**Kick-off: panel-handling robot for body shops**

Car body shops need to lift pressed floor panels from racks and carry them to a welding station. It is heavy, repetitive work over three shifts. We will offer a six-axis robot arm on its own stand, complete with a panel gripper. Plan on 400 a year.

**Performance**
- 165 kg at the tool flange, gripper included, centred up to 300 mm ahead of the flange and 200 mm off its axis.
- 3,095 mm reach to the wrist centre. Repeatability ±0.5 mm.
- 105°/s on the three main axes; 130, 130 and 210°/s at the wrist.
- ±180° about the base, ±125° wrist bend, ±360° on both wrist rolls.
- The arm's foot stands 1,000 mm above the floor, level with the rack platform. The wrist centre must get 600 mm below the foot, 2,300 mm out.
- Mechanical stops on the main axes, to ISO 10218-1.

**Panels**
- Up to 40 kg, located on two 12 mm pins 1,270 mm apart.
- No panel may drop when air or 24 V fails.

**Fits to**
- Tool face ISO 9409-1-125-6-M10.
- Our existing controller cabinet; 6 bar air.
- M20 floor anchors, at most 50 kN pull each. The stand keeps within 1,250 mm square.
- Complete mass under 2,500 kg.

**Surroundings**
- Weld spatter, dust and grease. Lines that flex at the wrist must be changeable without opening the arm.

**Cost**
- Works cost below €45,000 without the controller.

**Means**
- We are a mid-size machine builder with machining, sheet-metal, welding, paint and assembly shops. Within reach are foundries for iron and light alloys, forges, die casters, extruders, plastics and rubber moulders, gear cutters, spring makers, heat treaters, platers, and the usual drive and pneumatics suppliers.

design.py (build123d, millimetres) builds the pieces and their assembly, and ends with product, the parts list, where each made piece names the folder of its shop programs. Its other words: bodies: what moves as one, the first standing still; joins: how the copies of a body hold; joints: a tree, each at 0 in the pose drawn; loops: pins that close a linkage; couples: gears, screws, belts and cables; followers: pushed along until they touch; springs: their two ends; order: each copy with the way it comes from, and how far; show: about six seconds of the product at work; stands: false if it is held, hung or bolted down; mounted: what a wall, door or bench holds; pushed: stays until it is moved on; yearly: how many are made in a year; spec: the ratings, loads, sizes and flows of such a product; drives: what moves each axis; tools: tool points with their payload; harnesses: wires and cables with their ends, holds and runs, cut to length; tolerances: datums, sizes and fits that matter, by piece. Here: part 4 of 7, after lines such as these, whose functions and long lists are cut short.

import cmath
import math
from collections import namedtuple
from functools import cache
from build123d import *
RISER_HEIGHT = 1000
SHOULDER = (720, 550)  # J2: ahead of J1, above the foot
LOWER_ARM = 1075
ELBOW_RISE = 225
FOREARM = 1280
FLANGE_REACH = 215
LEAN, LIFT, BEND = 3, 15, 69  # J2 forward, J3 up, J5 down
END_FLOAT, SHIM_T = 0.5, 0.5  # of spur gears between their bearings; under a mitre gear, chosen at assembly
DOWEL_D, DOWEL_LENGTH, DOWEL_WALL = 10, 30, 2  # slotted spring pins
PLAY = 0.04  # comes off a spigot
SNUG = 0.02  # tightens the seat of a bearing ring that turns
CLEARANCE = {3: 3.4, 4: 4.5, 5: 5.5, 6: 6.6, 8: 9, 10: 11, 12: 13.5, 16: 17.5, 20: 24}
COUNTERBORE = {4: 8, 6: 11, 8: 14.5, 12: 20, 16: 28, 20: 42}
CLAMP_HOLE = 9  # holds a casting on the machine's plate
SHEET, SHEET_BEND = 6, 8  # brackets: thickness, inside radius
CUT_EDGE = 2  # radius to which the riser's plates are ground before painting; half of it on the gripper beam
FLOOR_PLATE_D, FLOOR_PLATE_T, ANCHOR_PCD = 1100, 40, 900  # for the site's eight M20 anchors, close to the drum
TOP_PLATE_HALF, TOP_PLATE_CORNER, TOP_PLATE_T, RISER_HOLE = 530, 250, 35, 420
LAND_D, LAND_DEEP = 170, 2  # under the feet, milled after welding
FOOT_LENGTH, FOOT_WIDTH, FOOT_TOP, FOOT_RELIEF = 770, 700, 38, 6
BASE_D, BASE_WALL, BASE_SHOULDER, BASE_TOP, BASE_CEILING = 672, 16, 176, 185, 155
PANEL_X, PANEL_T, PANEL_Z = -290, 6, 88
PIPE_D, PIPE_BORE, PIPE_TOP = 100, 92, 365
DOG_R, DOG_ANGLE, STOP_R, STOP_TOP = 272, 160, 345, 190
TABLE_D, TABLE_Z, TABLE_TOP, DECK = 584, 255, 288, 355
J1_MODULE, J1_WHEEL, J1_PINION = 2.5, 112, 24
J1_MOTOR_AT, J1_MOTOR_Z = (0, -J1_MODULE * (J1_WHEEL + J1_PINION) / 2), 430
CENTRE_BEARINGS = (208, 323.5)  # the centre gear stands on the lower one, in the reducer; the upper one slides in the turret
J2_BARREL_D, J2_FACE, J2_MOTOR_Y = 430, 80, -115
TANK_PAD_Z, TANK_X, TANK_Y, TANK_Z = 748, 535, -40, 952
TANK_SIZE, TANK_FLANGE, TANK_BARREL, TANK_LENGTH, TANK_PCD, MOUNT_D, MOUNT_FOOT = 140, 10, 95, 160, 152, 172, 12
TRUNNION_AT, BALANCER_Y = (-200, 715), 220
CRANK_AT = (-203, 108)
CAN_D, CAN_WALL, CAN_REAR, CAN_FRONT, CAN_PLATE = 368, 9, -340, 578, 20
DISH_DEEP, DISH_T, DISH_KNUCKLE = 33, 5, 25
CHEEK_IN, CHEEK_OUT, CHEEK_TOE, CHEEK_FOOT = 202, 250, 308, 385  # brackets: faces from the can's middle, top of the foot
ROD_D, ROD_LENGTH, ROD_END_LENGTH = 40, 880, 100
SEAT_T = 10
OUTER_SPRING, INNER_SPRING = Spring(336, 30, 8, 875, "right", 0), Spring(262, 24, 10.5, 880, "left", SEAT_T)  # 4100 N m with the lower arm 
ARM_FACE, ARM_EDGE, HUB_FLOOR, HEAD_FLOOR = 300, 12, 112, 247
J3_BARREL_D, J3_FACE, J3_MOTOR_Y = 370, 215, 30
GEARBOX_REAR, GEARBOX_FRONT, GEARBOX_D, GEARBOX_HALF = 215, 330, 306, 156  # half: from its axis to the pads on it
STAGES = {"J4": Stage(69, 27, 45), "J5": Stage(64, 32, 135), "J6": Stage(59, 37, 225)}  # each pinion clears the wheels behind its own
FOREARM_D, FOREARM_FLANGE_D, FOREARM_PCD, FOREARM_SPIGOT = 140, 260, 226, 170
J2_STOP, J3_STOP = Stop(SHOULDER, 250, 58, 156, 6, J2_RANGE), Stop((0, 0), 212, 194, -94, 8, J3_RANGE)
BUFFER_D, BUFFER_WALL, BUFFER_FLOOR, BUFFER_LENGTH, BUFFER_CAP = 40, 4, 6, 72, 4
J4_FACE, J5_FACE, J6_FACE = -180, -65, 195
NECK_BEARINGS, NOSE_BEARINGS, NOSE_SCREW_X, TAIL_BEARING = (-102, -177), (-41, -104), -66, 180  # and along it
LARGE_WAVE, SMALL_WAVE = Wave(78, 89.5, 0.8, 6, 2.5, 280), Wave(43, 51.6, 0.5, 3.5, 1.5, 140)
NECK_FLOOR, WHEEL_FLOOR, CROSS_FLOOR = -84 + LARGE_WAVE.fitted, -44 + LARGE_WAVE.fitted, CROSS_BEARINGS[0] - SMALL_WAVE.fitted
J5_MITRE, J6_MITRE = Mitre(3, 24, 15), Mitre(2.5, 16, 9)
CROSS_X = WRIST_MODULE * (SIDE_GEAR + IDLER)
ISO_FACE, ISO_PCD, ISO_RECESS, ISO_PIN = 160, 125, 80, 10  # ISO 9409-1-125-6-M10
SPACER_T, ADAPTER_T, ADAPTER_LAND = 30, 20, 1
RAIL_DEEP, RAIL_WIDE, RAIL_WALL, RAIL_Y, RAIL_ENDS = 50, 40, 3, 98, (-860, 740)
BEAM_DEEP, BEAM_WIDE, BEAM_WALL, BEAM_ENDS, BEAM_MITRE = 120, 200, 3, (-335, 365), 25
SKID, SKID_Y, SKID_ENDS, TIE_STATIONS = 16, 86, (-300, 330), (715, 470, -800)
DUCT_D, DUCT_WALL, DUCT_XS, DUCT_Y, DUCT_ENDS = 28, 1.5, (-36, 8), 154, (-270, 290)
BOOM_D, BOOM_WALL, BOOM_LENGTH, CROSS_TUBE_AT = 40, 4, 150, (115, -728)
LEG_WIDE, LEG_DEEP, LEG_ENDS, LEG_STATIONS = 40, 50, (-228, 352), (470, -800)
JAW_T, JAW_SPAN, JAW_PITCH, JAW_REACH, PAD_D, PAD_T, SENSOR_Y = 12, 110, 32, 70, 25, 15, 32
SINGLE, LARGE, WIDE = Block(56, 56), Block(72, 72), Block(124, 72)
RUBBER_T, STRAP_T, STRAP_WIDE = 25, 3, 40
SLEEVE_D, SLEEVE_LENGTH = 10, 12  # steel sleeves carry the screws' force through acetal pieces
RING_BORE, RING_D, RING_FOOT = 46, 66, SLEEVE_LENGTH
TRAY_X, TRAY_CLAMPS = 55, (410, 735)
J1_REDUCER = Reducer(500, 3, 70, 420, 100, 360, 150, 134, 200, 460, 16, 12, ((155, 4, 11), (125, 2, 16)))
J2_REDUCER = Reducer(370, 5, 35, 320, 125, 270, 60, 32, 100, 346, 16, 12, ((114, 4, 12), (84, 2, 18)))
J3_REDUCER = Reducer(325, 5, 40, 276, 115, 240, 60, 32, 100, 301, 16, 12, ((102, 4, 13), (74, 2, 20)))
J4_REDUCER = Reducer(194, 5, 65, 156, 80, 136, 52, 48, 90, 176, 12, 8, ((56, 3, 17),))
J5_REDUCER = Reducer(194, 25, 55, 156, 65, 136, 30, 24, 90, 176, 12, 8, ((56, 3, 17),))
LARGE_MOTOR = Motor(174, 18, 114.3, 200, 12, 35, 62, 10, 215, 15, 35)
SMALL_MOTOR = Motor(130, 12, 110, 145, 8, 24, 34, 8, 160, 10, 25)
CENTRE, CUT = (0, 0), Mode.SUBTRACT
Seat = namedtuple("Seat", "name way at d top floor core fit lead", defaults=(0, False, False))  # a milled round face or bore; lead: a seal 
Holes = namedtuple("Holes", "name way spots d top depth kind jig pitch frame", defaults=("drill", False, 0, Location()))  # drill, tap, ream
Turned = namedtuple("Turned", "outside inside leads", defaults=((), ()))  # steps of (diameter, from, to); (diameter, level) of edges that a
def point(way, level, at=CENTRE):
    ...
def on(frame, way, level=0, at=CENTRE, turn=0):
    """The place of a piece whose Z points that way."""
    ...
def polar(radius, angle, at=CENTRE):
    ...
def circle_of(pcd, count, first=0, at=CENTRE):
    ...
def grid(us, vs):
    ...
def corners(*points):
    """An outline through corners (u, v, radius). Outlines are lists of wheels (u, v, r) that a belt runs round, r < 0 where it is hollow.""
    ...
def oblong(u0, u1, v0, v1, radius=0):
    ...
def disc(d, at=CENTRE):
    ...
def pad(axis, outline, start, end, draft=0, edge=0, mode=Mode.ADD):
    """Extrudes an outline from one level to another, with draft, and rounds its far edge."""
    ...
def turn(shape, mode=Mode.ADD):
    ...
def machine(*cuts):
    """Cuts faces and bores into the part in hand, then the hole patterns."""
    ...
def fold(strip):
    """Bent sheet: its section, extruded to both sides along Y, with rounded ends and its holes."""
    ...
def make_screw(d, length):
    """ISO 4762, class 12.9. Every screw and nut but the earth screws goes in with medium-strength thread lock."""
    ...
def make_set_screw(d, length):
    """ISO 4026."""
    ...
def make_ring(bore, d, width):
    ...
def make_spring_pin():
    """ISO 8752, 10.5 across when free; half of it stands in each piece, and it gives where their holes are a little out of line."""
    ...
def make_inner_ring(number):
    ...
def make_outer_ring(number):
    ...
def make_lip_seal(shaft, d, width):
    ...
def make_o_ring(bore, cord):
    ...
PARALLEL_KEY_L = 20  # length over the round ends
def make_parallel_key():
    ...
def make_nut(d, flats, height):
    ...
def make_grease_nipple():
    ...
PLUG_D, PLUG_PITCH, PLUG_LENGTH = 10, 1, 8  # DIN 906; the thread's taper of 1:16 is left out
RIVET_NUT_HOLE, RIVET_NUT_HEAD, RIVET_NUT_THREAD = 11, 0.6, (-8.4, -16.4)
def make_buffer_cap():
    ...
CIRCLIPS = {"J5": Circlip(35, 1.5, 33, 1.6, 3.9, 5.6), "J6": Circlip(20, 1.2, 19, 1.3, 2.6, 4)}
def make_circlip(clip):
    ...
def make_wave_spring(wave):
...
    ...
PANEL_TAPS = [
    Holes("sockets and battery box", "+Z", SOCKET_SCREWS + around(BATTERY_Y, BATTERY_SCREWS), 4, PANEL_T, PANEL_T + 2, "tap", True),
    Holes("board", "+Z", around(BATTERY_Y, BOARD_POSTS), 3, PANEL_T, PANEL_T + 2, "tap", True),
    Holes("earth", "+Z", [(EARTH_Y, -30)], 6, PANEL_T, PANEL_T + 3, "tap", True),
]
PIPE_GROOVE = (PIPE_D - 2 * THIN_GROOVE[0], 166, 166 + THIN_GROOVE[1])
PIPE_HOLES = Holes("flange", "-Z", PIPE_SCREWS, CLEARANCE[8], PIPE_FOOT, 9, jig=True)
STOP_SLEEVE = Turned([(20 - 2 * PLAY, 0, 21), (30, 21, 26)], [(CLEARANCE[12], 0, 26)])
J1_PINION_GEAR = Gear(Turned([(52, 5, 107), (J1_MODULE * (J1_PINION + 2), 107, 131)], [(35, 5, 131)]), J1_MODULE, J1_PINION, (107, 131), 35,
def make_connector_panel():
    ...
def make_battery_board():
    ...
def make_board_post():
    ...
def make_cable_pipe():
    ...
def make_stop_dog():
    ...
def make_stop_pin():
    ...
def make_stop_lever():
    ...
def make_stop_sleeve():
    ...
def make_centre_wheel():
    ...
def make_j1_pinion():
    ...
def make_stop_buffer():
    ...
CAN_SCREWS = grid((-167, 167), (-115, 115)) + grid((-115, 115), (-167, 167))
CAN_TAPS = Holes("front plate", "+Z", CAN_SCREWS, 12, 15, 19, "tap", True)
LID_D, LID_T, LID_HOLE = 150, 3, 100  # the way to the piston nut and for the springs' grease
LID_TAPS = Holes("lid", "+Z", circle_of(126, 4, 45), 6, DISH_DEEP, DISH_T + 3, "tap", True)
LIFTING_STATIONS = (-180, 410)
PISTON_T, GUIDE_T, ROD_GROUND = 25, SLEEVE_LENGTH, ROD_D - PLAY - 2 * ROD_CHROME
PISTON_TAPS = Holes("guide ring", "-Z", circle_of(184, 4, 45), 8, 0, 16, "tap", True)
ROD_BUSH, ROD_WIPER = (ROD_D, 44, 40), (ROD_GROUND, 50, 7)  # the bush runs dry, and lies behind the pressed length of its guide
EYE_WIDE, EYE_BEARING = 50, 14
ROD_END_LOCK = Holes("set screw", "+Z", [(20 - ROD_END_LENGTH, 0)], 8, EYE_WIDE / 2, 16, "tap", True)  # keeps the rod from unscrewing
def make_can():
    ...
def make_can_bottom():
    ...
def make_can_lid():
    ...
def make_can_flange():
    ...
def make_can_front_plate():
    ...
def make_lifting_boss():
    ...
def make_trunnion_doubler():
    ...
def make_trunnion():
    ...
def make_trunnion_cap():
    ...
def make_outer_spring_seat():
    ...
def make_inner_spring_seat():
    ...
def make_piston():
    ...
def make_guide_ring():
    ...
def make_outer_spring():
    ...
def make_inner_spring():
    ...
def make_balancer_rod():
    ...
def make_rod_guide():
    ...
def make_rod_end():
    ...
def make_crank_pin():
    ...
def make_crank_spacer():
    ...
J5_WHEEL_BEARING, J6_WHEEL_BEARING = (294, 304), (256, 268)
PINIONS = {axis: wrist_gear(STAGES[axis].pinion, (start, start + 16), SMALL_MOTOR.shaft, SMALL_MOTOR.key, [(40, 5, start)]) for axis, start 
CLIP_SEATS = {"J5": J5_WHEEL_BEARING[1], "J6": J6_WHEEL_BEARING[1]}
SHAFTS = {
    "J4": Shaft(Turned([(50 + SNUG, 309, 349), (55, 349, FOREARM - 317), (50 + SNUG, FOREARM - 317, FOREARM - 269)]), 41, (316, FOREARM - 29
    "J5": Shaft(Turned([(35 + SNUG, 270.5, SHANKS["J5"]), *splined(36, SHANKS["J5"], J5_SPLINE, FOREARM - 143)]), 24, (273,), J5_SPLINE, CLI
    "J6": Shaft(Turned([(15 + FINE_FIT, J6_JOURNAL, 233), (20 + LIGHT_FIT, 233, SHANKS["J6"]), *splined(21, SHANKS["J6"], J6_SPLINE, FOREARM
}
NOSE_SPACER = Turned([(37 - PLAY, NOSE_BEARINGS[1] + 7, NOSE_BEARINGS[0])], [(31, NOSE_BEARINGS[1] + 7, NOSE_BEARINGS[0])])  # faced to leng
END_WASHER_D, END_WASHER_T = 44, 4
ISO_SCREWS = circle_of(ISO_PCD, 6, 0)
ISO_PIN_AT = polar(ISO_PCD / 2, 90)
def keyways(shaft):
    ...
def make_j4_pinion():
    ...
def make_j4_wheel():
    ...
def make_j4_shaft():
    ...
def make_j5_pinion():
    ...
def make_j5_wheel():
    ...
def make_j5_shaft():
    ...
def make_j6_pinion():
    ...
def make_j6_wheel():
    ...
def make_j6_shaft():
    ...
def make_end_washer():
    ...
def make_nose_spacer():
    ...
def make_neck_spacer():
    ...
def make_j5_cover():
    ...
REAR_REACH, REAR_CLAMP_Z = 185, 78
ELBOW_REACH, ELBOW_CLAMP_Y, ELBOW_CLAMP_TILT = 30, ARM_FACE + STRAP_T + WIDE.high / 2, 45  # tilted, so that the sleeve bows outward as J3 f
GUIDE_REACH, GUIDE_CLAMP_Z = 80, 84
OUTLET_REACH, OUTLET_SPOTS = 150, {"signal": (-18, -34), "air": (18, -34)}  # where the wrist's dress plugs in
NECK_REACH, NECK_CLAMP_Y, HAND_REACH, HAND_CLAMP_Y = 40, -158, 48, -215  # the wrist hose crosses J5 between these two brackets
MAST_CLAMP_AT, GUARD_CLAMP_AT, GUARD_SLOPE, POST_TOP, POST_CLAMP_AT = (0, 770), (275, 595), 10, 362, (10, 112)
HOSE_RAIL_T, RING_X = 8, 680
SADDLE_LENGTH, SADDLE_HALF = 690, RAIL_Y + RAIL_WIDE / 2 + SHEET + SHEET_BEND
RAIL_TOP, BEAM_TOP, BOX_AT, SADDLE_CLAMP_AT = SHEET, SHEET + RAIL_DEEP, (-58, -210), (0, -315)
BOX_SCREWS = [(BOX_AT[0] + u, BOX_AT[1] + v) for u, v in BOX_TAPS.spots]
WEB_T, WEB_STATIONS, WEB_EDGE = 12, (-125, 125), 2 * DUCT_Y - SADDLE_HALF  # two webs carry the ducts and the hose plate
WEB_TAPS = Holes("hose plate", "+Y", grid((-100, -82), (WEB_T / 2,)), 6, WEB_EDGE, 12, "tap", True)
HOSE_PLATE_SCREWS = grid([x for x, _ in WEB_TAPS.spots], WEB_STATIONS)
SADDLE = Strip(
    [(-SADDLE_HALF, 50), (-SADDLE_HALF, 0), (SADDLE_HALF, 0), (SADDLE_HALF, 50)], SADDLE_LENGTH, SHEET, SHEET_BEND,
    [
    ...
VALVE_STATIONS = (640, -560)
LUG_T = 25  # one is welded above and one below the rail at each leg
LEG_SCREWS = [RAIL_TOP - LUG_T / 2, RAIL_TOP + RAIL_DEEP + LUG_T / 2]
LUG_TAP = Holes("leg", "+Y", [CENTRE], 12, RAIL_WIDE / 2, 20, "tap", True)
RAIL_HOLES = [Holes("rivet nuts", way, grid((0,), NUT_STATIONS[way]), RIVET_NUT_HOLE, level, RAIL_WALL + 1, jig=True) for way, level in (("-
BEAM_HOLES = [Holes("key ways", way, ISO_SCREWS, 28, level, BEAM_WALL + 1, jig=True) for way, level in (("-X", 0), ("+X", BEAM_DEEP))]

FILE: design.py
PIVOT_X, PIVOT_OFFSET = LEG_ENDS[1] + 2 * JAW_T + PAD_T + ARM_TAPS.top, CLAMP_TAPS.top + LEG_DEEP / 2  # shut, the pads lie on the fixed jaw, so any sheet squeezes them
NODE_T, NODE_AT, NODE_SCREWS = 8, (-173, -62), grid((-203, -143), (0,))  # the plate on the rear leg's top, which takes a cross boom
CROSS_BOOM = Turned([(64, 0, 12), (BOOM_D, 12, BOOM_LENGTH)], [(BOOM_D - 2 * BOOM_WALL - 2, 0, 60)])
BOOM_TAPS = Holes("flange", "-Z", circle_of(51, 6), 6, 0, 14, "tap", True)
TIE_ENDS, CROSS_TUBE_ENDS = [(-half, half) for half in (RAIL_Y - RAIL_WIDE / 2, RAIL_Y + RAIL_WIDE / 2)]
LEG_HOLES = [
    Holes("rail", "+Y", grid(LEG_SCREWS, (0,)), CLEARANCE[12], LEG_WIDE / 2, LEG_WIDE + 1, jig=True),
    Holes("clamp", "+Z", [(PIVOT_X + u, v) for u, v in CLAMP_TAPS.spots], CLEARANCE[8], LEG_DEEP / 2, LEG_DEEP + 1, jig=True),
    Holes("jaw", "+X", [(v, u) for u, v in JAW_SCREWS], 6, LEG_ENDS[1], 12, "tap", True),
    Holes("node plate", "+Y", NODE_SCREWS, 8, LEG_WIDE / 2, 19, "tap", True),
]
JAW_OUTLINE, JAW_PADS = [(0, -JAW_SPAN / 2, 14), (1, 0, 23), (0, JAW_SPAN / 2, 14), (-1, 0, 23)], circle_of(JAW_SPAN, 2, 90)
JAW_SEAT = JAW_T - 6.5
JAW_CUTS = [
    Holes("screws", "+Z", JAW_SCREWS, CLEARANCE[6], JAW_T, JAW_T + 0.5),
    Holes("screw heads", "+Z", JAW_SCREWS, COUNTERBORE[6], JAW_T, JAW_T - JAW_SEAT, "flat"),
    Holes("locating pin", "+Z", [CENTRE], DOWEL_D, JAW_T, JAW_T + 1, "ream", True),
    Holes("pads", "+Z", JAW_PADS, 8, JAW_T, JAW_T + 3, "tap", True),
    Holes("sensor", "+Z", [(0, SENSOR_Y)], 12, JAW_T, JAW_T + 2, "tap", True, 1),
]


def box_tube(deep, wide, wall, ends):
    pad("Z", oblong(0, deep, -wide / 2, wide / 2, 2 * wall), *ends)
    pad("Z", oblong(wall, deep - wall, wall - wide / 2, wide / 2 - wall, wall), *ends, mode=CUT)


# The six screws clamp steel on steel. At 48 kN each they pass 2700 N m by friction; spigots centre the gripper and a pin on each side clocks it
TOOL_SPACER = Turned([(ISO_RECESS - 2 * PLAY, -5, 0), (ISO_FACE, 0, SPACER_T), (ISO_RECESS - 2 * PLAY, SPACER_T, SPACER_T + 5)], [(60, -5, SPACER_T + 5)])
ADAPTER_PIN_AT, TOOL_PIN_DEEP, TOOL_PIN_LENGTH = polar(ISO_PCD / 2, 270), 11, 22
TOOL_SPACER_HOLES = [
    Holes("screws", "+Z", ISO_SCREWS, CLEARANCE[10], SPACER_T, SPACER_T + 1, jig=True),
    Holes("pins", "+Z", [ISO_PIN_AT, ADAPTER_PIN_AT], ISO_PIN + SNUG, SPACER_T, SPACER_T + 1, "ream", True),
]
ADAPTER_FACE = ADAPTER_T - ADAPTER_LAND
ADAPTER_CLAMPING = Holes("clamping holes", "+Z", grid((-98, 98), (-55, 55)), CLAMP_HOLE, ADAPTER_T, ADAPTER_T + 1, jig=True)
ADAPTER_CUTS = [
    ADAPTER_CLAMPING,
    Holes("tool screws", "+Z", ISO_SCREWS, CLEARANCE[10] + 1, ADAPTER_T, ADAPTER_T + 1, jig=True),
    Holes("rotary union", "+Z", SWIVEL_SCREWS, 6, ADAPTER_T, 12, "tap", True),
    Seat("land", "+Z", CENTRE, ISO_FACE + 6, ADAPTER_T, ADAPTER_FACE, 70),
    Seat("pilot", "+Z", CENTRE, ISO_RECESS, ADAPTER_FACE, ADAPTER_FACE - 8, 70, True),
    Holes("pin", "+Z", [ISO_PIN_AT], ISO_PIN, ADAPTER_FACE, TOOL_PIN_DEEP + 1, "ream"),
]


def make_tool_spacer():
    with BuildPart() as part:
        turn(TOOL_SPACER)
        machine(*TOOL_SPACER_HOLES)
    return part.part


def make_adapter_plate():
    with BuildPart() as part:
        pad("Z", oblong(-112, 112, -100, 100, 15), 0, ADAPTER_T)
        pad("Z", disc(72), 0, ADAPTER_T, mode=CUT)
        machine(*ADAPTER_CUTS)
    return part.part


def make_gripper_saddle():
    with BuildPart() as part:
        fold(SADDLE)
    return part.part


def make_hose_plate():
    """Carries the junction box, and shields the rotary union."""
    with BuildPart() as part:
        pad("Z", corners((-112, 190, 5), (-112, -280, 8), (0, -280, 8), (0, -150, 30), (-56, -10, 80), (-70, 135, 30)), 0, SHEET)
        machine(Holes("screws", "+Z", HOSE_PLATE_SCREWS + BOX_SCREWS, CLEARANCE[6], SHEET, SHEET))
    return part.part


@cache
def make_duct_web():
    with BuildPart() as part:
        pad("Z", corners((46, SADDLE_HALF, 2), (46, WEB_EDGE, 14), (-110, WEB_EDGE, 2), (-110, DUCT_Y, 6), (-60, SADDLE_HALF, 20)), 0, WEB_T)
        for x in DUCT_XS:
            pad("Z", disc(DUCT_D + 0.2, (x, DUCT_Y)), 0, WEB_T, mode=CUT)
        machine(WEB_TAPS)
    return part.part


def round_tube(d, wall, ends):
    pad("Z", disc(d), *ends)
    pad("Z", disc(d - 2 * wall), *ends, mode=CUT)


@cache
def make_line_duct():
    """Takes the front clamp's lines past the wrist."""
    with BuildPart() as part:
        round_tube(DUCT_D, DUCT_WALL, DUCT_ENDS)
    return part.part


def make_cross_tube():
    with BuildPart() as part:
        round_tube(BOOM_D, BOOM_WALL, CROSS_TUBE_ENDS)
    return part.part


@cache
def make_tube_hanger():
    _, z = CROSS_TUBE_AT
    with BuildPart() as part:
        pad("Z", [(BEAM_TOP + 2, z + 85, 2), (BEAM_TOP + 2, z - 40, 2), (*CROSS_TUBE_AT, 40)], 0, SHEET)
        pad("Z", disc(BOOM_D + 0.2, CROSS_TUBE_AT), 0, SHEET, mode=CUT)
        machine(Holes("for a boom's flange", "+Z", circle_of(58, 6, 0, CROSS_TUBE_AT), CLEARANCE[6], SHEET, SHEET))
    return part.part


@cache
def make_rail_tie():
    with BuildPart() as part:
        box_tube(RAIL_WIDE, RAIL_WIDE, RAIL_WALL, TIE_ENDS)
    return part.part


@cache
def make_rail_plug():
    with BuildPart() as part:  # its ribs are drawn at the size of the tube
        pad("Z", oblong(0, RAIL_DEEP, -RAIL_WIDE / 2, RAIL_WIDE / 2, 2 * RAIL_WALL), 0, 5, edge=3)
        pad("Z", oblong(RAIL_WALL, RAIL_DEEP - RAIL_WALL, RAIL_WALL - RAIL_WIDE / 2, RAIL_WIDE / 2 - RAIL_WALL, RAIL_WALL), 0, -12)
    return part.part


@cache
def make_beam_end():
    half = BEAM_DEEP / 2 / math.cos(math.radians(BEAM_MITRE))
    with BuildPart() as part:
        with BuildSketch():
            RectangleRounded(round(2 * half) - 2, BEAM_WIDE - 2, 5)
        extrude(amount=BEAM_WALL)
        fillet(part.faces().sort_by(Axis.Z)[-1].edges(), CUT_EDGE / 2)
    return part.part


@cache
def make_beam_skid():
    with BuildPart() as part:
        pad("Z", oblong(-SKID / 2, SKID / 2, -SKID / 2, SKID / 2), *SKID_ENDS)
    return part.part


def make_cross_boom():
    with BuildPart() as part:
        turn(CROSS_BOOM)
        machine(BOOM_TAPS)
    return part.part


@cache
def make_gripper_rail():
    with BuildPart() as part:
        box_tube(RAIL_DEEP, RAIL_WIDE, RAIL_WALL, RAIL_ENDS)
        machine(*RAIL_HOLES)
    return part.part


@cache
def make_leg_lug():
    with BuildPart() as part:
        pad("Y", oblong(-LUG_T / 2, LUG_T / 2, -LEG_DEEP / 2, LEG_DEEP / 2), -RAIL_WIDE / 2, RAIL_WIDE / 2)
        machine(LUG_TAP)
    return part.part


def make_gripper_beam():
    (rear, front), slope = BEAM_ENDS, BEAM_DEEP / 2 * math.tan(math.radians(BEAM_MITRE))
    with BuildPart() as part:
        box_tube(BEAM_DEEP, BEAM_WIDE, BEAM_WALL, (rear - slope, front + slope))
        pad("Y", corners((0, rear - slope), (BEAM_DEEP, rear + slope), (BEAM_DEEP, front - slope), (0, front + slope)), -BEAM_WIDE, BEAM_WIDE, mode=Mode.INTERSECT)
        machine(*BEAM_HOLES)
        fillet(part.edges().filter_by(GeomType.CIRCLE), CUT_EDGE / 2)  # a hand with a key reaches in here
    return part.part


@cache
def make_gripper_leg():
    with BuildPart() as part:
        with BuildSketch(Plane.YZ.offset(LEG_ENDS[0])):
            Rectangle(LEG_WIDE, LEG_DEEP)
        extrude(amount=LEG_ENDS[1] - LEG_ENDS[0])
        machine(*LEG_HOLES)
    return part.part

def make_node_plate():
    x, z = NODE_AT
    with BuildPart() as part:
        pad("Z", [(x + 46, 18, 4), (x - 46, 18, 4), (x, z, 46)], 0, NODE_T)
        pad("Z", disc(CROSS_BOOM.inside[0][0], NODE_AT), 0, NODE_T, mode=CUT)
        machine(Holes("leg", "+Z", NODE_SCREWS, CLEARANCE[8], NODE_T, NODE_T), Holes("boom", "+Z", [(x + u, z + v) for u, v in BOOM_TAPS.spots], CLEARANCE[6], NODE_T, NODE_T))
    return part.part


@cache
def make_jaw():
    with BuildPart() as part:
        pad("Z", JAW_OUTLINE, 0, JAW_T)
        machine(*JAW_CUTS)
    return part.part


FLOOR = Rot(0, 0, 180)
BASE = TURRET = FLOOR * Pos(0, 0, RISER_HEIGHT)
ARM = TURRET * Pos(point("Y", 0, SHOULDER)) * Rot(0, LEAN, 0)
ELBOW = ARM * Pos(0, 0, LOWER_ARM) * Rot(0, -LIFT, 0)
FORE = ELBOW * Pos(0, 0, ELBOW_RISE)
WRIST = FORE * Pos(FOREARM, 0, 0)
HAND = WRIST * Rot(0, BEND, 0)
TOOL = HAND * Pos(FLANGE_REACH, 0, 0)
GRIPPER = TOOL * Pos(SPACER_T + ADAPTER_FACE, 0, 0)
PULL = (TURRET.inverse() * on(ARM, "+Y", 0, CRANK_AT)).position - point("Y", 0, TRUNNION_AT)  # from trunnion to crank pin
CAN = TURRET * Pos(point("Y", BALANCER_Y, TRUNNION_AT)) * Rot(0, -math.degrees(math.atan2(PULL.Z, PULL.X)), 0)
EYE = CAN * Pos(PULL.length, 0, 0)
PISTON_X = PULL.length - ROD_END_LENGTH - ROD_LENGTH
SPRING_FITTED = CAN_FRONT - PISTON_X
CHEEKS = TURRET * Pos(0, BALANCER_Y, 0)
PANEL = on(BASE, "-X", PANEL_X, (0, PANEL_Z), 180)
BOARD = on(PANEL, "-Z", -BOARD_POST, (BATTERY_Y, 0))
TANK = on(TURRET, "+X", TANK_X, (TANK_Y, TANK_Z))
BOX = on(GRIPPER, "+Y", WEB_EDGE + SHEET, BOX_AT)
VALVES = [on(GRIPPER, "-X", RAIL_TOP - RIVET_NUT_HEAD, (0, VALVE_STATIONS[0])), on(GRIPPER, "+X", RAIL_TOP + RAIL_DEEP + RIVET_NUT_HEAD, (0, VALVE_STATIONS[1]))]
LEGS = [GRIPPER * Pos(0, RAIL_Y + (RAIL_WIDE + LEG_WIDE) / 2, z) for z in LEG_STATIONS]
TOGGLES = [leg * Rot(turn, 0, 0) * Pos(PIVOT_X, 0, -PIVOT_OFFSET) for leg, turn in zip(LEGS, (180, 0))]
FIXED_JAWS = [on(leg, "+X", LEG_ENDS[1], turn=90) for leg in LEGS]
THROTTLES = [on(clamp, "-Z", CLAMP_PORTS.top, at) for clamp in TOGGLES for at in CLAMP_PORTS.spots]
BOOM = on(LEGS[1], "-Y", LEG_WIDE / 2, NODE_AT)
MOVING_JAWS = [on(clamp, "+Z", ARM_TAPS.top, (JAW_REACH, 0)) for clamp in TOGGLES]
SENSORS = [on(jaw, "+Z", JAW_T - 0.5, (0, SENSOR_Y)) for jaw in FIXED_JAWS]
OUTLET = on(FORE, "-X", GUIDE_AT[0] + GUIDE_REACH - SHEET, (GUIDE_AT[1], GEARBOX_HALF + GUIDE_CLAMP_Z))
OUTLETS = {use: on(OUTLET, "-X", OUTLET_REACH, at) for use, at in OUTLET_SPOTS.items()}
BUFFERS = [link * seat for link, stop in ((TURRET, J2_STOP), (ELBOW, J3_STOP)) for seat in buffer_seats(stop)]

REDUCERS = {
    "J1": on(BASE, "-Z", BASE_TOP),
    "J2": on(TURRET, "+Y", J2_FACE, SHOULDER),
    "J3": on(ELBOW, "+Y", J3_FACE),
    "J4": on(WRIST, "+X", J4_FACE),
    "J5": on(HAND, "+Y", J5_FACE),
    "J6": on(HAND, "+X", J6_FACE),
}
CARRIERS = {**REDUCERS, "J2": on(ARM, "+Y", J2_FACE, CENTRE, -HUB_TURN), "J3": on(ARM, "+Y", J3_FACE, ELBOW_AT, -HEAD_TURN), "J5": on(WRIST, "+Y", J5_FACE)}
MOTORS = {
    "J1": on(TURRET, "-Z", J1_MOTOR_Z, J1_MOTOR_AT, 180),
    "J2": on(TURRET, "+Y", J2_MOTOR_Y, SHOULDER, 90),
    "J3": on(ELBOW, "+Y", J3_MOTOR_Y, CENTRE, 180),
    **{axis: on(ELBOW, "+X", GEARBOX_REAR, at) for axis, at in WRIST_MOTORS.items()},
}
# Each gear stands with a tooth in a gap of its mate.
J6_INPUT_TURN = 180 / J6_MITRE.teeth
SHAFT_TURNS = {"J4": 0, "J5": 180 / J5_MITRE.teeth, "J6": BEND + J6_INPUT_TURN}
ROTOR_TURNS = {"J1": 180 / J1_PINION, "J2": 0, "J3": 0} | {axis: s.angle + 180 + ((s.angle - SHAFT_TURNS[axis]) * s.wheel - 180) / s.pinion for axis, s in STAGES.items()}
ROTORS = {axis: place * Rot(0, 0, ROTOR_TURNS[axis]) for axis, place in MOTORS.items()}
TRAINS = {axis: on(FORE, "+X", turn=angle) for axis, angle in SHAFT_TURNS.items()}
NOSES = {axis: on(train, "+Z", FOREARM) for axis, train in TRAINS.items()}
CROSSES = [HAND, HAND * Pos(CROSS_X, 0, 0) * Rot(0, 180, 0)]

# Cable clamps: Z stands on the face that carries them, Y runs along the cables.
CLAMPS = {
    "base": on(BASE, "+X", -SINGLE.high / 2, (0, BASE_CLAMP_Z)),
    "mast": on(CHEEKS, "-Y", -CHEEK_IN, MAST_CLAMP_AT),
    "rear": on(TURRET, "+X", REAR_BRACKET_AT[0] - REAR_REACH + SHEET, (REAR_BRACKET_AT[1], DECK - 5 + REAR_CLAMP_Z), 90),
    "post": on(ELBOW, "+Z", POST_TOP + SHEET, POST_CLAMP_AT, 90),
    "guard": on(CHEEKS, "-Y", CHEEK_OUT, GUARD_CLAMP_AT, 90 + GUARD_SLOPE),
    "guide": on(ELBOW, "+X", GUIDE_AT[0] + GUIDE_REACH, (GUIDE_AT[1], ELBOW_RISE + GEARBOX_HALF + GUIDE_CLAMP_Z), 90),
    "saddle": on(GRIPPER, "-X", 0, SADDLE_CLAMP_AT),
    "side": on(CHEEKS, "+Y", CHEEK_OUT, SIDE_CLAMP_AT, 90),
    "elbow": on(ELBOW, "+X", ELBOW_BRACKET_AT[0] + ELBOW_REACH, (ELBOW_CLAMP_Y, ELBOW_BRACKET_AT[1]), ELBOW_CLAMP_TILT),
    "lower": on(ARM, "+Y", ARM_FACE + STRAP_T, (TRAY_X, TRAY_CLAMPS[0])),
    "upper": on(ARM, "+Y", ARM_FACE + STRAP_T, (TRAY_X, TRAY_CLAMPS[1])),
}
BLOCKS = dict.fromkeys(CLAMPS, SINGLE) | {"side": LARGE, "elbow": LARGE, "lower": WIDE, "upper": WIDE}
HOLDERS = {
    **{name: on(FORE, *seat, -tilt) for name, (*seat, tilt) in FOREARM_HOLDS.items()},
    "neck": on(WRIST, "+X", NECK_PAD_X - NECK_REACH + SHEET, (NECK_CLAMP_Y, 0)),
    "hand": on(HAND, "+X", SHEET - HAND_REACH, (HAND_CLAMP_Y, 0), 90),
}
SLIDE_RING = on(FORE, "+Z", FOREARM_PAD_Z + HOSE_RAIL_T, (RING_X, 0), 90)
TRUMPET = on(FORE, "+X", RING_X, (0, FOREARM_PAD_Z + HOSE_RAIL_T + RING_D / 2))


def each(frame, way, level, spots):
    return [on(frame, way, level, at) for at in spots]


def along(frame, way, *levels):
    return [on(frame, way, level) for level in levels]


def key_places(axis):
    shaft = SHAFTS[axis]
    return [on(TRAINS[axis], "+X", keyway.floor, (0, start + PARALLEL_KEY_L / 2), 90) for keyway, start in zip(keyways(shaft), shaft.keys)]


if __name__ == "__main__":
    assembly = Compound(children=[
        # riser
        FLOOR * make_floor_plate(),  # Floor plate-1
        on(FLOOR, "+Z", FLOOR_PLATE_T, turn=-90) * make_riser_drum(),  # Riser drum-1
        on(BASE, "+Z", LAND_DEEP - TOP_PLATE_T) * make_top_plate(),  # Top plate-1
        # base
        BASE * make_base(),  # Base-1
        *[spot * make_ring(21, 37, 3) for spot in each(BASE, "+Z", FOOT_TOP - 3, FOOT_BOLTS)],  # Foot washer
        *[spot * make_screw(20, 70) for spot in each(BASE, "+Z", FOOT_TOP, FOOT_BOLTS)],  # Foot bolt
        BASE * make_cable_pipe(),  # Cable pipe-1
        on(BASE, "+Z", sum(PIPE_GROOVE[1:]) / 2) * make_o_ring(96.5, THIN_CORD),  # Pipe O-ring-1
        *[spot * make_screw(8, 20) for spot in each(BASE, "-Z", PIPE_HOLES.top, PIPE_SCREWS)],  # Pipe screw
        PANEL * make_connector_panel(),  # Connector panel-1
        *[spot * make_screw(8, 20) for spot in each(BASE, "-X", PANEL_X - PANEL_T, PANEL_SCREWS)],  # Panel screw
        on(PANEL, "+Z", PANEL_T, (POWER_SHELL.y, 0)) * make_panel_socket(POWER_SHELL),  # Power socket-1
        on(PANEL, "+Z", PANEL_T, (SIGNAL_SHELL.y, 0)) * make_panel_socket(SIGNAL_SHELL),  # Signal socket-1
        on(PANEL, "+Z", PANEL_T, (BATTERY_Y, 0)) * make_battery_box(),  # Battery box-1
        *[spot * make_screw(4, 12) for spot in each(PANEL, "+Z", PANEL_T + SOCKET_FLANGE, PANEL_TAPS[0].spots)],  # Socket screw
        on(PANEL, "+Z", PANEL_T, (AIR_Y, 0)) * make_air_bulkhead(10),  # Air inlet-1
        on(PANEL, "-Z", 0, (AIR_Y, 0)) * make_nut(20, 24, 3),  # Air inlet nut-1
        on(PANEL, "-Z", -1.6, PANEL_TAPS[2].spots[0]) * make_screw(6, 10),  # Earth screw-1
        on(PANEL, "-Z", 0, PANEL_TAPS[2].spots[0]) * make_ring(6.4, 11, 1.6),  # Earth lock washer-1
        on(BASE, "+Z", FOOT_TOP + 1.6, BASE_EARTH_AT) * make_screw(6, 10),  # Earth screw-2
        on(BASE, "+Z", FOOT_TOP, BASE_EARTH_AT) * make_ring(6.4, 11, 1.6),  # Earth lock washer-2
        *[spot * make_board_post() for spot in each(BOARD, "+Z", -BOARD_POST, BOARD_POSTS)],  # Board post
        BOARD * make_battery_board(),  # Battery board-1
        *[spot * make_screw(3, 6) for spot in each(BOARD, "+Z", BOARD_T, BOARD_POSTS)],  # Board screw
        on(BASE, "+Z", STOP_TOP, STOP_AT, DOG_ANGLE - 180) * make_stop_lever(),  # Stop lever-1
        on(BASE, "+Z", STOP_TOP, STOP_AT) * make_stop_sleeve(),  # Stop sleeve-1
        on(BASE, "+Z", STOP_TOP + STOP_SLEEVE.outside[-1][2], STOP_AT) * make_screw(12, 45),  # Stop pivot screw-1
        *[spot * make_stop_pin() for spot in each(BASE, "+Z", STOP_TOP, STOP_PINS)],  # Stop pin
        # J1 and turret
        REDUCERS["J1"] * make_reducer_case(J1_REDUCER),  # J1 reducer case-1
        CARRIERS["J1"] * make_reducer_carrier(J1_REDUCER),  # J1 reducer carrier-1
        *[spot * make_reducer_disc(J1_REDUCER) for spot in along(CARRIERS["J1"], "+Z", works(J1_REDUCER).discs[0], sum(works(J1_REDUCER).discs[::2]) / 2 + 0.5)],  # J1 reducer disc
        *[spot * make_reducer_crank(J1_REDUCER) for spot in each(CARRIERS["J1"], "+Z", 0, works(J1_REDUCER).cranks)],  # J1 reducer crankshaft
        *[spot * make_reducer_bearing(J1_REDUCER) for spot in along(REDUCERS["J1"], "+Z", *works(J1_REDUCER).bearings)],  # J1 main bearing
        on(REDUCERS["J1"], "+Z", -11) * make_reducer_seal(J1_REDUCER),  # J1 lip seal-1
        on(REDUCERS["J1"], "+Z", -J1_REDUCER.back - 3 - O_GROOVE[1] / 2) * make_reducer_o_ring(J1_REDUCER),  # J1 O-ring-1
        on(CARRIERS["J1"], "+Z", -face_seal(J1_REDUCER).deep / 2) * make_o_ring(*face_seal(J1_REDUCER)[:2]),  # J1 face O-ring-1
        *[spot * make_screw(12, 50) for spot in each(BASE, "-Z", BASE_CEILING, carrier_screws(J1_REDUCER))],  # J1 carrier screw
        *[spot * make_screw(12, 75) for spot in each(REDUCERS["J1"], "+Z", -J1_REDUCER.front - 13, case_screws(J1_REDUCER))],  # J1 case screw
        TURRET * make_j1_sun(),  # J1 sun-1
        on(TURRET, "+Z", CENTRE_BEARINGS[0]) * make_inner_ring("6824"),  # J1 sun bearing inner ring-1
        on(TURRET, "+Z", CENTRE_BEARINGS[0]) * make_outer_ring("6824"),  # J1 sun bearing outer ring-1
        TURRET * make_centre_wheel(),  # Centre wheel-1
        on(TURRET, "+Z", CENTRE_BEARINGS[1]) * make_inner_ring("6824"),  # Centre bearing inner ring-1
        on(TURRET, "+Z", CENTRE_BEARINGS[1]) * make_outer_ring("6824"),  # Centre bearing outer ring-1
        TURRET * make_turret(),  # Turret-1
        on(TURRET, "+Z", DECK - 12) * make_lip_seal(PIPE_D, 125, 12),  # Pipe seal-1
        MOTORS["J1"] * make_motor_stator(LARGE_MOTOR),  # Main motor stator-1
        ROTORS["J1"] * make_motor_rotor(LARGE_MOTOR),  # Main motor rotor-1
        MOTORS["J1"] * make_motor_brake(LARGE_MOTOR),  # Main motor brake-1
        MOTORS["J1"] * make_motor_encoder(LARGE_MOTOR),  # Main motor encoder-1
        on(MOTORS["J1"], "+Z", -O_GROOVE[0] / 2) * make_o_ring(round(LARGE_MOTOR.pilot + 5), O_CORD),  # Main motor O-ring-1
        *[spot * make_screw(12, 35) for spot in each(MOTORS["J1"], "-Z", -LARGE_MOTOR.flange, motor_screws(LARGE_MOTOR))],  # J1 motor screw
        ROTORS["J1"] * make_j1_pinion(),  # J1 pinion-1
        on(ROTORS["J1"], "+Z", J1_PINION_GEAR.face[1]) * make_end_washer(),  # End washer-1
        on(ROTORS["J1"], "+Z", J1_PINION_GEAR.face[1] + END_WASHER_T) * make_screw(8, 90),  # J1 draw screw-1
        on(TURRET, "-Z", TABLE_Z, DOG_AT) * make_stop_dog(),  # Stop dog-1
        on(TURRET, "+Z", DECK - 7, DOG_AT) * make_screw(12, 35),  # Dog screw-1
        on(TURRET, "+Z", *TURRET_NIPPLES[0]) * make_grease_nipple(),  # Grease nipple-1
        on(TURRET, "-Y", *TURRET_NIPPLES[1]) * make_grease_nipple(),  # Grease nipple-2
        *[on(TURRET, *port) * make_set_screw(PLUG_D, PLUG_LENGTH) for port in TURRET_OUTLETS],  # Outlet plug
        *[spot * make_stop_buffer() for spot in BUFFERS],  # Stop buffer
        *[on(spot, "+Z", BUFFER_FLOOR) * make_screw(12, 25) for spot in BUFFERS],  # Buffer screw
        *[on(spot, "+Z", BUFFER_LENGTH) * make_buffer_cap() for spot in BUFFERS],  # Buffer cap
        TURRET * Pos(TANK_X, TANK_Y, TANK_Z) * make_tank_mount(),  # Tank mount-1
        *[spot * make_screw(8, 25) for spot in each(TURRET, "+Z", TANK_PAD_Z + MOUNT_FOOT, TANK_SCREWS)],  # Tank mount screw
        TANK * make_air_tank(),  # Air tank-1
        TANK * make_air_tank_cap(),  # Air tank cap-1
        *[spot * make_screw(8, 25) for spot in each(TANK, "-Z", -TANK_FLANGE, TANK_TAPS.spots)],  # Tank screw
        *[spot * make_screw(5, 30) for spot in each(TANK, "-Z", -TANK_BARREL - 22, TANK_CAP_TAPS.spots)],  # Tank cap screw
        # J2 and lower arm
        REDUCERS["J2"] * make_reducer_case(J2_REDUCER),  # J2 reducer case-1
        CARRIERS["J2"] * make_reducer_carrier(J2_REDUCER),  # J2 reducer carrier-1
        *[spot * make_reducer_disc(J2_REDUCER) for spot in along(CARRIERS["J2"], "+Z", works(J2_REDUCER).discs[0], sum(works(J2_REDUCER).discs[::2]) / 2 + 0.5)],  # J2 reducer disc
        *[spot * make_reducer_crank(J2_REDUCER) for spot in each(CARRIERS["J2"], "+Z", 0, works(J2_REDUCER).cranks)],  # J2 reducer crankshaft
        *[spot * make_reducer_bearing(J2_REDUCER) for spot in along(REDUCERS["J2"], "+Z", *works(J2_REDUCER).bearings)],  # J2 main bearing
        on(REDUCERS["J2"], "+Z", -11) * make_reducer_seal(J2_REDUCER),  # J2 lip seal-1
        on(REDUCERS["J2"], "+Z", -J2_REDUCER.back - 3 - O_GROOVE[1] / 2) * make_reducer_o_ring(J2_REDUCER),  # J2 O-ring-1
        on(CARRIERS["J2"], "+Z", -face_seal(J2_REDUCER).deep / 2) * make_o_ring(*face_seal(J2_REDUCER)[:2]),  # J2 face O-ring-1
        *[spot * make_screw(12, 35) for spot in each(REDUCERS["J2"], "+Z", -J2_REDUCER.front - 13, case_screws(J2_REDUCER))],  # J2 case screw
        MOTORS["J2"] * make_motor_stator(LARGE_MOTOR),  # Main motor stator-2
        ROTORS["J2"] * make_motor_rotor(LARGE_MOTOR),  # Main motor rotor-2
        MOTORS["J2"] * make_motor_brake(LARGE_MOTOR),  # Main motor brake-2
        MOTORS["J2"] * make_motor_encoder(LARGE_MOTOR),  # Main motor encoder-2
        on(MOTORS["J2"], "+Z", -O_GROOVE[0] / 2) * make_o_ring(round(LARGE_MOTOR.pilot + 5), O_CORD),  # Main motor O-ring-2
        *[spot * make_screw(12, 35) for spot in each(MOTORS["J2"], "-Z", -LARGE_MOTOR.flange, motor_screws(LARGE_MOTOR))],  # J2 motor screw
        ROTORS["J2"] * make_main_sun(),  # J2 sun-1
        on(ROTORS["J2"], "+Z", 85) * make_screw(8, 40),  # J2 draw screw-1
        ARM * make_lower_arm(),  # Lower arm-1
        *[spot * make_screw(12, 50) for spot in each(ARM, "+Y", HUB_FLOOR, carrier_screws(J2_REDUCER, HUB_TURN))],  # J2 carrier screw
        *[spot * make_screw(12, 50) for spot in each(ARM, "+Y", HEAD_FLOOR, carrier_screws(J3_REDUCER, HEAD_TURN, ELBOW_AT))],  # J3 carrier screw
        on(ARM, "+Y", ARM_FACE - 6, ELBOW_AT) * make_grease_nipple(),  # Grease nipple-3
        # balancer
        CHEEKS * make_outer_bracket(),  # Outer bracket-1
        CHEEKS * make_inner_bracket(),  # Inner bracket-1
        *[spot * make_screw(16, 55) for spot in each(CHEEKS, "+Z", CHEEK_FOOT, BRACKET_BOLTS[1] + BRACKET_BOLTS[-1])],  # Bracket bolt
        *[spot * make_trunnion() for spot in [on(CAN, "+Y"), on(CAN, "-Y")]],  # Trunnion
        *[spot * make_inner_ring("BS2-2210-2RS") for spot in [on(CAN, "+Y", TRUNNION_BEARING), on(CAN, "-Y", -TRUNNION_BEARING)]],  # Trunnion bearing inner ring
        *[spot * make_outer_ring("BS2-2210-2RS") for spot in [on(CAN, "+Y", TRUNNION_BEARING), on(CAN, "-Y", -TRUNNION_BEARING)]],  # Trunnion bearing outer ring
        *[on(CHEEKS, way, 0, TRUNNION_AT) * make_trunnion_cap() for way in ("+Y", "-Y")],  # Trunnion cap
        *[spot * make_screw(6, 16) for spot in each(on(CHEEKS, "+Y", 0, TRUNNION_AT), "+Z", CAP_FACE + 4, CAP_SCREWS)],  # Cap screw
        *[spot * make_screw(6, 16) for spot in each(on(CHEEKS, "-Y", 0, TRUNNION_AT), "+Z", CAP_FACE + 4, CAP_SCREWS)],  # Cap screw
        on(CAN, "+X") * make_can(),  # Balancer can-1
        *[on(CAN, "+X", turn=angle) * make_trunnion_doubler() for angle in (0, 180)],  # Trunnion doubler
        on(CAN, "-X", CAN_REAR) * make_can_bottom(),  # Can bottom-1
        on(CAN, "-X", CAN_REAR - DISH_DEEP) * make_can_lid(),  # Can lid-1
        *[spot * make_screw(6, 10) for spot in each(CAN, "-X", CAN_REAR - DISH_DEEP - LID_T, LID_TAPS.spots)],  # Lid screw
        on(CAN, "+X", CAN_FRONT - CAN_TAPS.top) * make_can_flange(),  # Can flange-1
        *[spot * make_lifting_boss() for spot in each(CAN, "+Z", CAN_D / 2, grid(LIFTING_STATIONS, (0,)))],  # Lifting boss
        on(CAN, "+X", CAN_FRONT) * make_can_front_plate(),  # Can front plate-1
        *[spot * make_screw(12, 35) for spot in each(CAN, "+X", CAN_FRONT + CAN_PLATE, CAN_SCREWS)],  # Can screw
        on(CAN, "+X", CAN_FRONT) * make_rod_guide(),  # Rod guide-1
        on(CAN, "-X", CAN_FRONT) * make_ring(*ROD_BUSH),  # Rod bush-1
        on(CAN, "-X", CAN_FRONT + CAN_PLATE) * make_lip_seal(*ROD_WIPER),  # Rod wiper-1
        *[spot * make_outer_spring_seat() for spot in [on(CAN, "-X", CAN_FRONT), on(CAN, "+X", PISTON_X)]],  # Outer spring seat
        *[spot * make_inner_spring_seat() for spot in [on(CAN, "-X", CAN_FRONT - SEAT_T), on(CAN, "+X", PISTON_X + SEAT_T)]],  # Inner spring seat
        on(CAN, "+X", PISTON_X) * make_outer_spring(),  # Outer spring-1
        on(CAN, "+X", PISTON_X + INNER_SPRING.seat) * make_inner_spring(),  # Inner spring-1
        on(CAN, "+X", PISTON_X) * make_balancer_rod(),  # Balancer rod-1
        on(CAN, "+X", PISTON_X - PISTON_T) * make_piston(),  # Piston-1
        on(CAN, "-X", PISTON_X - PISTON_T) * make_guide_ring(),  # Guide ring-1
        *[spot * make_ring(8.2, SLEEVE_D, SLEEVE_LENGTH) for spot in each(CAN, "-X", PISTON_X - PISTON_T, PISTON_TAPS.spots)],  # Screw sleeve
        *[spot * make_screw(8, 25) for spot in each(CAN, "-X", PISTON_X - PISTON_T - GUIDE_T, PISTON_TAPS.spots)],  # Guide ring screw
        on(CAN, "-X", PISTON_X - PISTON_T) * make_nut(24, 36, 24),  # Piston nut-1
        on(EYE, "+Y") * make_rod_end(),  # Rod end-1
        on(EYE, "+Y", 24, ROD_END_LOCK.spots[0]) * make_set_screw(8, 12),  # Rod set screw-1
        on(EYE, "+Y", -EYE_BEARING) * make_inner_ring("BS2-2210-2RS"),  # Rod end bearing inner ring-1
        on(EYE, "+Y", -EYE_BEARING) * make_outer_ring("BS2-2210-2RS"),  # Rod end bearing outer ring-1
        on(ARM, "+Y", 0, CRANK_AT) * make_crank_pin(),  # Crank pin-1
        on(ARM, "+Y", 0, CRANK_AT) * make_crank_spacer(),  # Crank spacer-1

        *[spot * make_screw(6, 16) for spot in each(on(ARM, "+Y", 0, CRANK_AT), "+Z", PIN_FACE + 4, CAP_SCREWS)],  # Crank pin screw
        # J3, elbow and wrist motors
        REDUCERS["J3"] * make_reducer_case(J3_REDUCER),  # J3 reducer case-1
        CARRIERS["J3"] * make_reducer_carrier(J3_REDUCER),  # J3 reducer carrier-1
        *[spot * make_reducer_disc(J3_REDUCER) for spot in along(CARRIERS["J3"], "+Z", works(J3_REDUCER).discs[0], sum(works(J3_REDUCER).discs[::2]) / 2 + 0.5)],  # J3 reducer disc
        *[spot * make_reducer_crank(J3_REDUCER) for spot in each(CARRIERS["J3"], "+Z", 0, works(J3_REDUCER).cranks)],  # J3 reducer crankshaft
        *[spot * make_reducer_bearing(J3_REDUCER) for spot in along(REDUCERS["J3"], "+Z", *works(J3_REDUCER).bearings)],  # J3 main bearing
        on(REDUCERS["J3"], "+Z", -11) * make_reducer_seal(J3_REDUCER),  # J3 lip seal-1
        on(REDUCERS["J3"], "+Z", -J3_REDUCER.back - 3 - O_GROOVE[1] / 2) * make_reducer_o_ring(J3_REDUCER),  # J3 O-ring-1
        on(CARRIERS["J3"], "+Z", -face_seal(J3_REDUCER).deep / 2) * make_o_ring(*face_seal(J3_REDUCER)[:2]),  # J3 face O-ring-1
        *[spot * make_screw(12, 40) for spot in each(REDUCERS["J3"], "+Z", -J3_REDUCER.front - 13, case_screws(J3_REDUCER))],  # J3 case screw
        ELBOW * make_elbow_housing(),  # Elbow housing-1
        MOTORS["J3"] * make_motor_stator(LARGE_MOTOR),  # Main motor stator-3
        ROTORS["J3"] * make_motor_rotor(LARGE_MOTOR),  # Main motor rotor-3
        MOTORS["J3"] * make_motor_brake(LARGE_MOTOR),  # Main motor brake-3
        MOTORS["J3"] * make_motor_encoder(LARGE_MOTOR),  # Main motor encoder-3
        on(MOTORS["J3"], "+Z", -O_GROOVE[0] / 2) * make_o_ring(round(LARGE_MOTOR.pilot + 5), O_CORD),  # Main motor O-ring-3
        *[spot * make_screw(12, 35) for spot in each(MOTORS["J3"], "-Z", -LARGE_MOTOR.flange, motor_screws(LARGE_MOTOR))],  # J3 motor screw
        ROTORS["J3"] * make_main_sun(),  # J3 sun-1
        on(ROTORS["J3"], "+Z", 85) * make_screw(8, 40),  # J3 draw screw-1
        on(ELBOW, "+Z", *ELBOW_NIPPLE) * make_grease_nipple(),  # Grease nipple-4
        *[on(ELBOW, *port) * make_set_screw(PLUG_D, PLUG_LENGTH) for port in ELBOW_OUTLETS],  # Outlet plug
        MOTORS["J4"] * make_motor_stator(SMALL_MOTOR),  # Wrist motor stator-1
        ROTORS["J4"] * make_motor_rotor(SMALL_MOTOR),  # Wrist motor rotor-1
        MOTORS["J4"] * make_motor_brake(SMALL_MOTOR),  # Wrist motor brake-1
        MOTORS["J4"] * make_motor_encoder(SMALL_MOTOR),  # Wrist motor encoder-1
        on(MOTORS["J4"], "+Z", -O_GROOVE[0] / 2) * make_o_ring(round(SMALL_MOTOR.pilot + 5), O_CORD),  # Wrist motor O-ring-1
        *[spot * make_screw(8, 22) for spot in each(MOTORS["J4"], "-Z", -SMALL_MOTOR.flange, motor_screws(SMALL_MOTOR))],  # J4 motor screw
        ROTORS["J4"] * make_j4_pinion(),  # J4 pinion-1
        on(ROTORS["J4"], "+Z", PINIONS["J4"].face[1]) * make_end_washer(),  # End washer-2
        on(ROTORS["J4"], "+Z", PINIONS["J4"].face[1] + END_WASHER_T) * make_screw(8, 70),  # J4 draw screw-1
        MOTORS["J5"] * make_motor_stator(SMALL_MOTOR),  # Wrist motor stator-2
        ROTORS["J5"] * make_motor_rotor(SMALL_MOTOR),  # Wrist motor rotor-2
        MOTORS["J5"] * make_motor_brake(SMALL_MOTOR),  # Wrist motor brake-2
        MOTORS["J5"] * make_motor_encoder(SMALL_MOTOR),  # Wrist motor encoder-2
        on(MOTORS["J5"], "+Z", -O_GROOVE[0] / 2) * make_o_ring(round(SMALL_MOTOR.pilot + 5), O_CORD),  # Wrist motor O-ring-2
        *[spot * make_screw(8, 22) for spot in each(MOTORS["J5"], "-Z", -SMALL_MOTOR.flange, motor_screws(SMALL_MOTOR))],  # J5 motor screw
        ROTORS["J5"] * make_j5_pinion(),  # J5 pinion-1
        on(ROTORS["J5"], "+Z", PINIONS["J5"].face[1]) * make_end_washer(),  # End washer-3
        on(ROTORS["J5"], "+Z", PINIONS["J5"].face[1] + END_WASHER_T) * make_screw(8, 50),  # J5 draw screw-1
        MOTORS["J6"] * make_motor_stator(SMALL_MOTOR),  # Wrist motor stator-3
        ROTORS["J6"] * make_motor_rotor(SMALL_MOTOR),  # Wrist motor rotor-3
        MOTORS["J6"] * make_motor_brake(SMALL_MOTOR),  # Wrist motor brake-3
        MOTORS["J6"] * make_motor_encoder(SMALL_MOTOR),  # Wrist motor encoder-3
        on(MOTORS["J6"], "+Z", -O_GROOVE[0] / 2) * make_o_ring(round(SMALL_MOTOR.pilot + 5), O_CORD),  # Wrist motor O-ring-3
        *[spot * make_screw(8, 22) for spot in each(MOTORS["J6"], "-Z", -SMALL_MOTOR.flange, motor_screws(SMALL_MOTOR))],  # J6 motor screw
        ROTORS["J6"] * make_j6_pinion(),  # J6 pinion-1
        on(ROTORS["J6"], "+Z", PINIONS["J6"].face[1]) * make_end_washer(),  # End washer-4
        on(ROTORS["J6"], "+Z", PINIONS["J6"].face[1] + END_WASHER_T) * make_screw(8, 25),  # J6 draw screw-1
        # forearm and its three shafts
        FORE * make_forearm(),  # Forearm-1
        *[spot * make_ring(13, 24, 2.5) for spot in each(FORE, "+X", FOREARM_FLANGE, circle_of(FOREARM_PCD, 12))],  # Forearm washer
        *[spot * make_screw(12, 45) for spot in each(FORE, "+X", FOREARM_FLANGE + 2.5, circle_of(FOREARM_PCD, 12))],  # Forearm screw
        on(FORE, "+X", GEARBOX_FRONT - DOWEL_LENGTH / 2, polar(FOREARM_PCD / 2, FOREARM_DOWEL)) * make_spring_pin(),  # Spring pin-1
        *[spot * make_lip_seal(*TUBE_SEAL) for spot in [on(FORE, "+X", TUBE_SEALS[0]), on(FORE, "-X", TUBE_SEALS[1])]],  # Tube seal
        on(FORE, "+X", GEARBOX_FRONT - O_GROOVE[0] / 2) * make_o_ring(FOREARM_SPIGOT, O_CORD),  # Forearm O-ring-1
        on(FORE, "+Z", *FOREARM_NIPPLE) * make_grease_nipple(),  # Grease nipple-5
        on(FORE, *FOREARM_OUTLET) * make_set_screw(PLUG_D, PLUG_LENGTH),  # Outlet plug-5
        TRAINS["J4"] * make_j4_wheel(),  # J4 wheel-1
        TRAINS["J4"] * make_j4_shaft(),  # J4 shaft-1
        *[spot * make_parallel_key() for spot in key_places("J4")],  # Shaft key
        TRAINS["J5"] * make_j5_wheel(),  # J5 wheel-1
        TRAINS["J5"] * make_j5_shaft(),  # J5 shaft-1
        *[spot * make_parallel_key() for spot in key_places("J5")],  # Shaft key
        TRAINS["J6"] * make_j6_wheel(),  # J6 wheel-1
        TRAINS["J6"] * make_j6_shaft(),  # J6 shaft-1
        *[spot * make_parallel_key() for spot in key_places("J6")],  # Shaft key
        on(TRAINS["J5"], "+Z", CLIP_SEATS["J5"]) * make_circlip(CIRCLIPS["J5"]),  # J5 circlip-1
        on(TRAINS["J6"], "+Z", CLIP_SEATS["J6"]) * make_circlip(CIRCLIPS["J6"]),  # J6 circlip-1
        on(FORE, "+X", WHEEL_BEARING) * make_inner_ring("6913"),  # J4 wheel bearing inner ring-1
        on(FORE, "+X", WHEEL_BEARING) * make_outer_ring("6913"),  # J4 wheel bearing outer ring-1
        on(FORE, "+X", J5_WHEEL_BEARING[0]) * make_inner_ring("6907-2RS"),  # J5 wheel bearing inner ring-1
        on(FORE, "+X", J5_WHEEL_BEARING[0]) * make_outer_ring("6907-2RS"),  # J5 wheel bearing outer ring-1
        on(FORE, "+X", J6_WHEEL_BEARING[0]) * make_inner_ring("6004-2RS"),  # J6 wheel bearing inner ring-1
        on(FORE, "+X", J6_WHEEL_BEARING[0]) * make_outer_ring("6004-2RS"),  # J6 wheel bearing outer ring-1
        on(FORE, "+X", J6_JOURNAL) * make_inner_ring("6902"),  # J6 end bearing inner ring-1
        on(FORE, "+X", J6_JOURNAL) * make_outer_ring("6902"),  # J6 end bearing outer ring-1
        on(FORE, "+X", BULKHEAD_BEARING) * make_inner_ring("6913"),  # Bulkhead bearing inner ring-1
        on(FORE, "+X", BULKHEAD_BEARING) * make_outer_ring("6913"),  # Bulkhead bearing outer ring-1
        # J4 and wrist
        REDUCERS["J4"] * make_reducer_case(J4_REDUCER),  # J4 reducer case-1
        CARRIERS["J4"] * make_reducer_carrier(J4_REDUCER),  # J4 reducer carrier-1
        *[spot * make_reducer_disc(J4_REDUCER) for spot in along(CARRIERS["J4"], "+Z", works(J4_REDUCER).discs[0], sum(works(J4_REDUCER).discs[::2]) / 2 + 0.5)],  # J4 reducer disc
        *[spot * make_reducer_crank(J4_REDUCER) for spot in each(CARRIERS["J4"], "+Z", 0, works(J4_REDUCER).cranks)],  # J4 reducer crankshaft
        *[spot * make_reducer_bearing(J4_REDUCER) for spot in along(REDUCERS["J4"], "+Z", *works(J4_REDUCER).bearings)],  # J4 main bearing
        on(REDUCERS["J4"], "+Z", -11) * make_reducer_seal(J4_REDUCER),  # J4 lip seal-1
        on(REDUCERS["J4"], "+Z", -J4_REDUCER.back - 3 - O_GROOVE[1] / 2) * make_reducer_o_ring(J4_REDUCER),  # J4 O-ring-1
        on(CARRIERS["J4"], "+Z", -face_seal(J4_REDUCER).deep / 2) * make_o_ring(*face_seal(J4_REDUCER)[:2]),  # J4 face O-ring-1
        *[spot * make_screw(8, 65) for spot in each(REDUCERS["J4"], "+Z", -J4_REDUCER.front - 9, case_screws(J4_REDUCER))],  # J4 case screw
        *[spot * make_screw(8, 85) for spot in each(CARRIERS["J4"], "-Z", works(J4_REDUCER).back, carrier_screws(J4_REDUCER))],  # J4 carrier screw
        *[spot * make_spring_pin() for spot in each(WRIST, "+X", J4_FACE - DOWEL_LENGTH / 2, CARRIER_DOWELS)],  # Spring pin
        on(WRIST, "+X") * make_j4_sun(),  # J4 sun-1
        WRIST * make_wrist_housing(),  # Wrist housing-1
        NOSES["J5"] * make_j5_mitre_pinion(),  # J5 mitre pinion-1
        *[spot * make_ring(55 + PLAY, 68, SHIM_T) for spot in [on(WRIST, "+X", -84), on(WRIST, "+Y", -44)]],  # J5 shim
        *[spot * make_inner_ring("6011") for spot in along(WRIST, "+X", *NECK_BEARINGS)],  # Neck bearing inner ring
        *[spot * make_outer_ring("6011") for spot in along(WRIST, "+X", *NECK_BEARINGS)],  # Neck bearing outer ring
        on(WRIST, "+X") * make_neck_spacer(),  # Neck spacer-1
        *[spot * make_wave_spring(LARGE_WAVE) for spot in [on(WRIST, "-X", NECK_FLOOR), on(WRIST, "-Y", WHEEL_FLOOR)]],  # J5 wave spring
        NOSES["J6"] * make_j6_mitre_pinion(),  # J6 mitre pinion-1
        *[spot * make_inner_ring("6805") for spot in along(WRIST, "+X", *NOSE_BEARINGS)],  # Nose bearing inner ring
        *[spot * make_outer_ring("6805") for spot in along(WRIST, "+X", *NOSE_BEARINGS)],  # Nose bearing outer ring
        on(WRIST, "+X") * make_nose_spacer(),  # Nose spacer-1
        on(NOSES["J5"], "+X", NOSE_SPACER.outside[0][0] / 2 + 12, NOSE_TAP.spots[0]) * make_set_screw(6, 12),  # Nose set screw-1
        on(WRIST, "+Y") * make_j5_mitre_wheel(),  # J5 mitre wheel-1
        on(WRIST, "+Y", -62) * make_inner_ring("6011"),  # Mitre wheel bearing inner ring-1
        on(WRIST, "+Y", -62) * make_outer_ring("6011"),  # Mitre wheel bearing outer ring-1
        # J5, J6 and hand
        REDUCERS["J5"] * make_reducer_case(J5_REDUCER),  # J5 reducer case-1
        CARRIERS["J5"] * make_reducer_carrier(J5_REDUCER),  # J5 reducer carrier-1
        *[spot * make_reducer_disc(J5_REDUCER) for spot in along(CARRIERS["J5"], "+Z", works(J5_REDUCER).discs[0], sum(works(J5_REDUCER).discs[::2]) / 2 + 0.5)],  # J5 reducer disc
        *[spot * make_reducer_crank(J5_REDUCER) for spot in each(CARRIERS["J5"], "+Z", 0, works(J5_REDUCER).cranks)],  # J5 reducer crankshaft
        *[spot * make_reducer_bearing(J5_REDUCER) for spot in along(REDUCERS["J5"], "+Z", *works(J5_REDUCER).bearings)],  # J5 main bearing
        on(REDUCERS["J5"], "+Z", -11) * make_reducer_seal(J5_REDUCER),  # J5 lip seal-1
        on(REDUCERS["J5"], "+Z", -J5_REDUCER.back - 3 - O_GROOVE[1] / 2) * make_reducer_o_ring(J5_REDUCER),  # J5 O-ring-1
        on(CARRIERS["J5"], "+Z", -face_seal(J5_REDUCER).deep / 2) * make_o_ring(*face_seal(J5_REDUCER)[:2]),  # J5 face O-ring-1
        on(WRIST, "+Y") * make_j5_sun(),  # J5 sun-1
        *[spot * make_screw(8, 75) for spot in each(CARRIERS["J5"], "-Z", works(J5_REDUCER).back, carrier_screws(J5_REDUCER))],  # J5 carrier screw
        *[spot * make_spring_pin() for spot in each(WRIST, "+Y", J5_FACE - DOWEL_LENGTH / 2, CARRIER_DOWELS)],  # Spring pin
        HAND * make_hand_housing(),  # Hand housing-1
        on(HAND, "-Y") * make_j5_cover(),  # J5 cover-1
        *[spot * make_screw(8, 50) for spot in each(HAND, "-Y", -127, case_screws(J5_REDUCER)[1:-1])],  # J5 cover screw
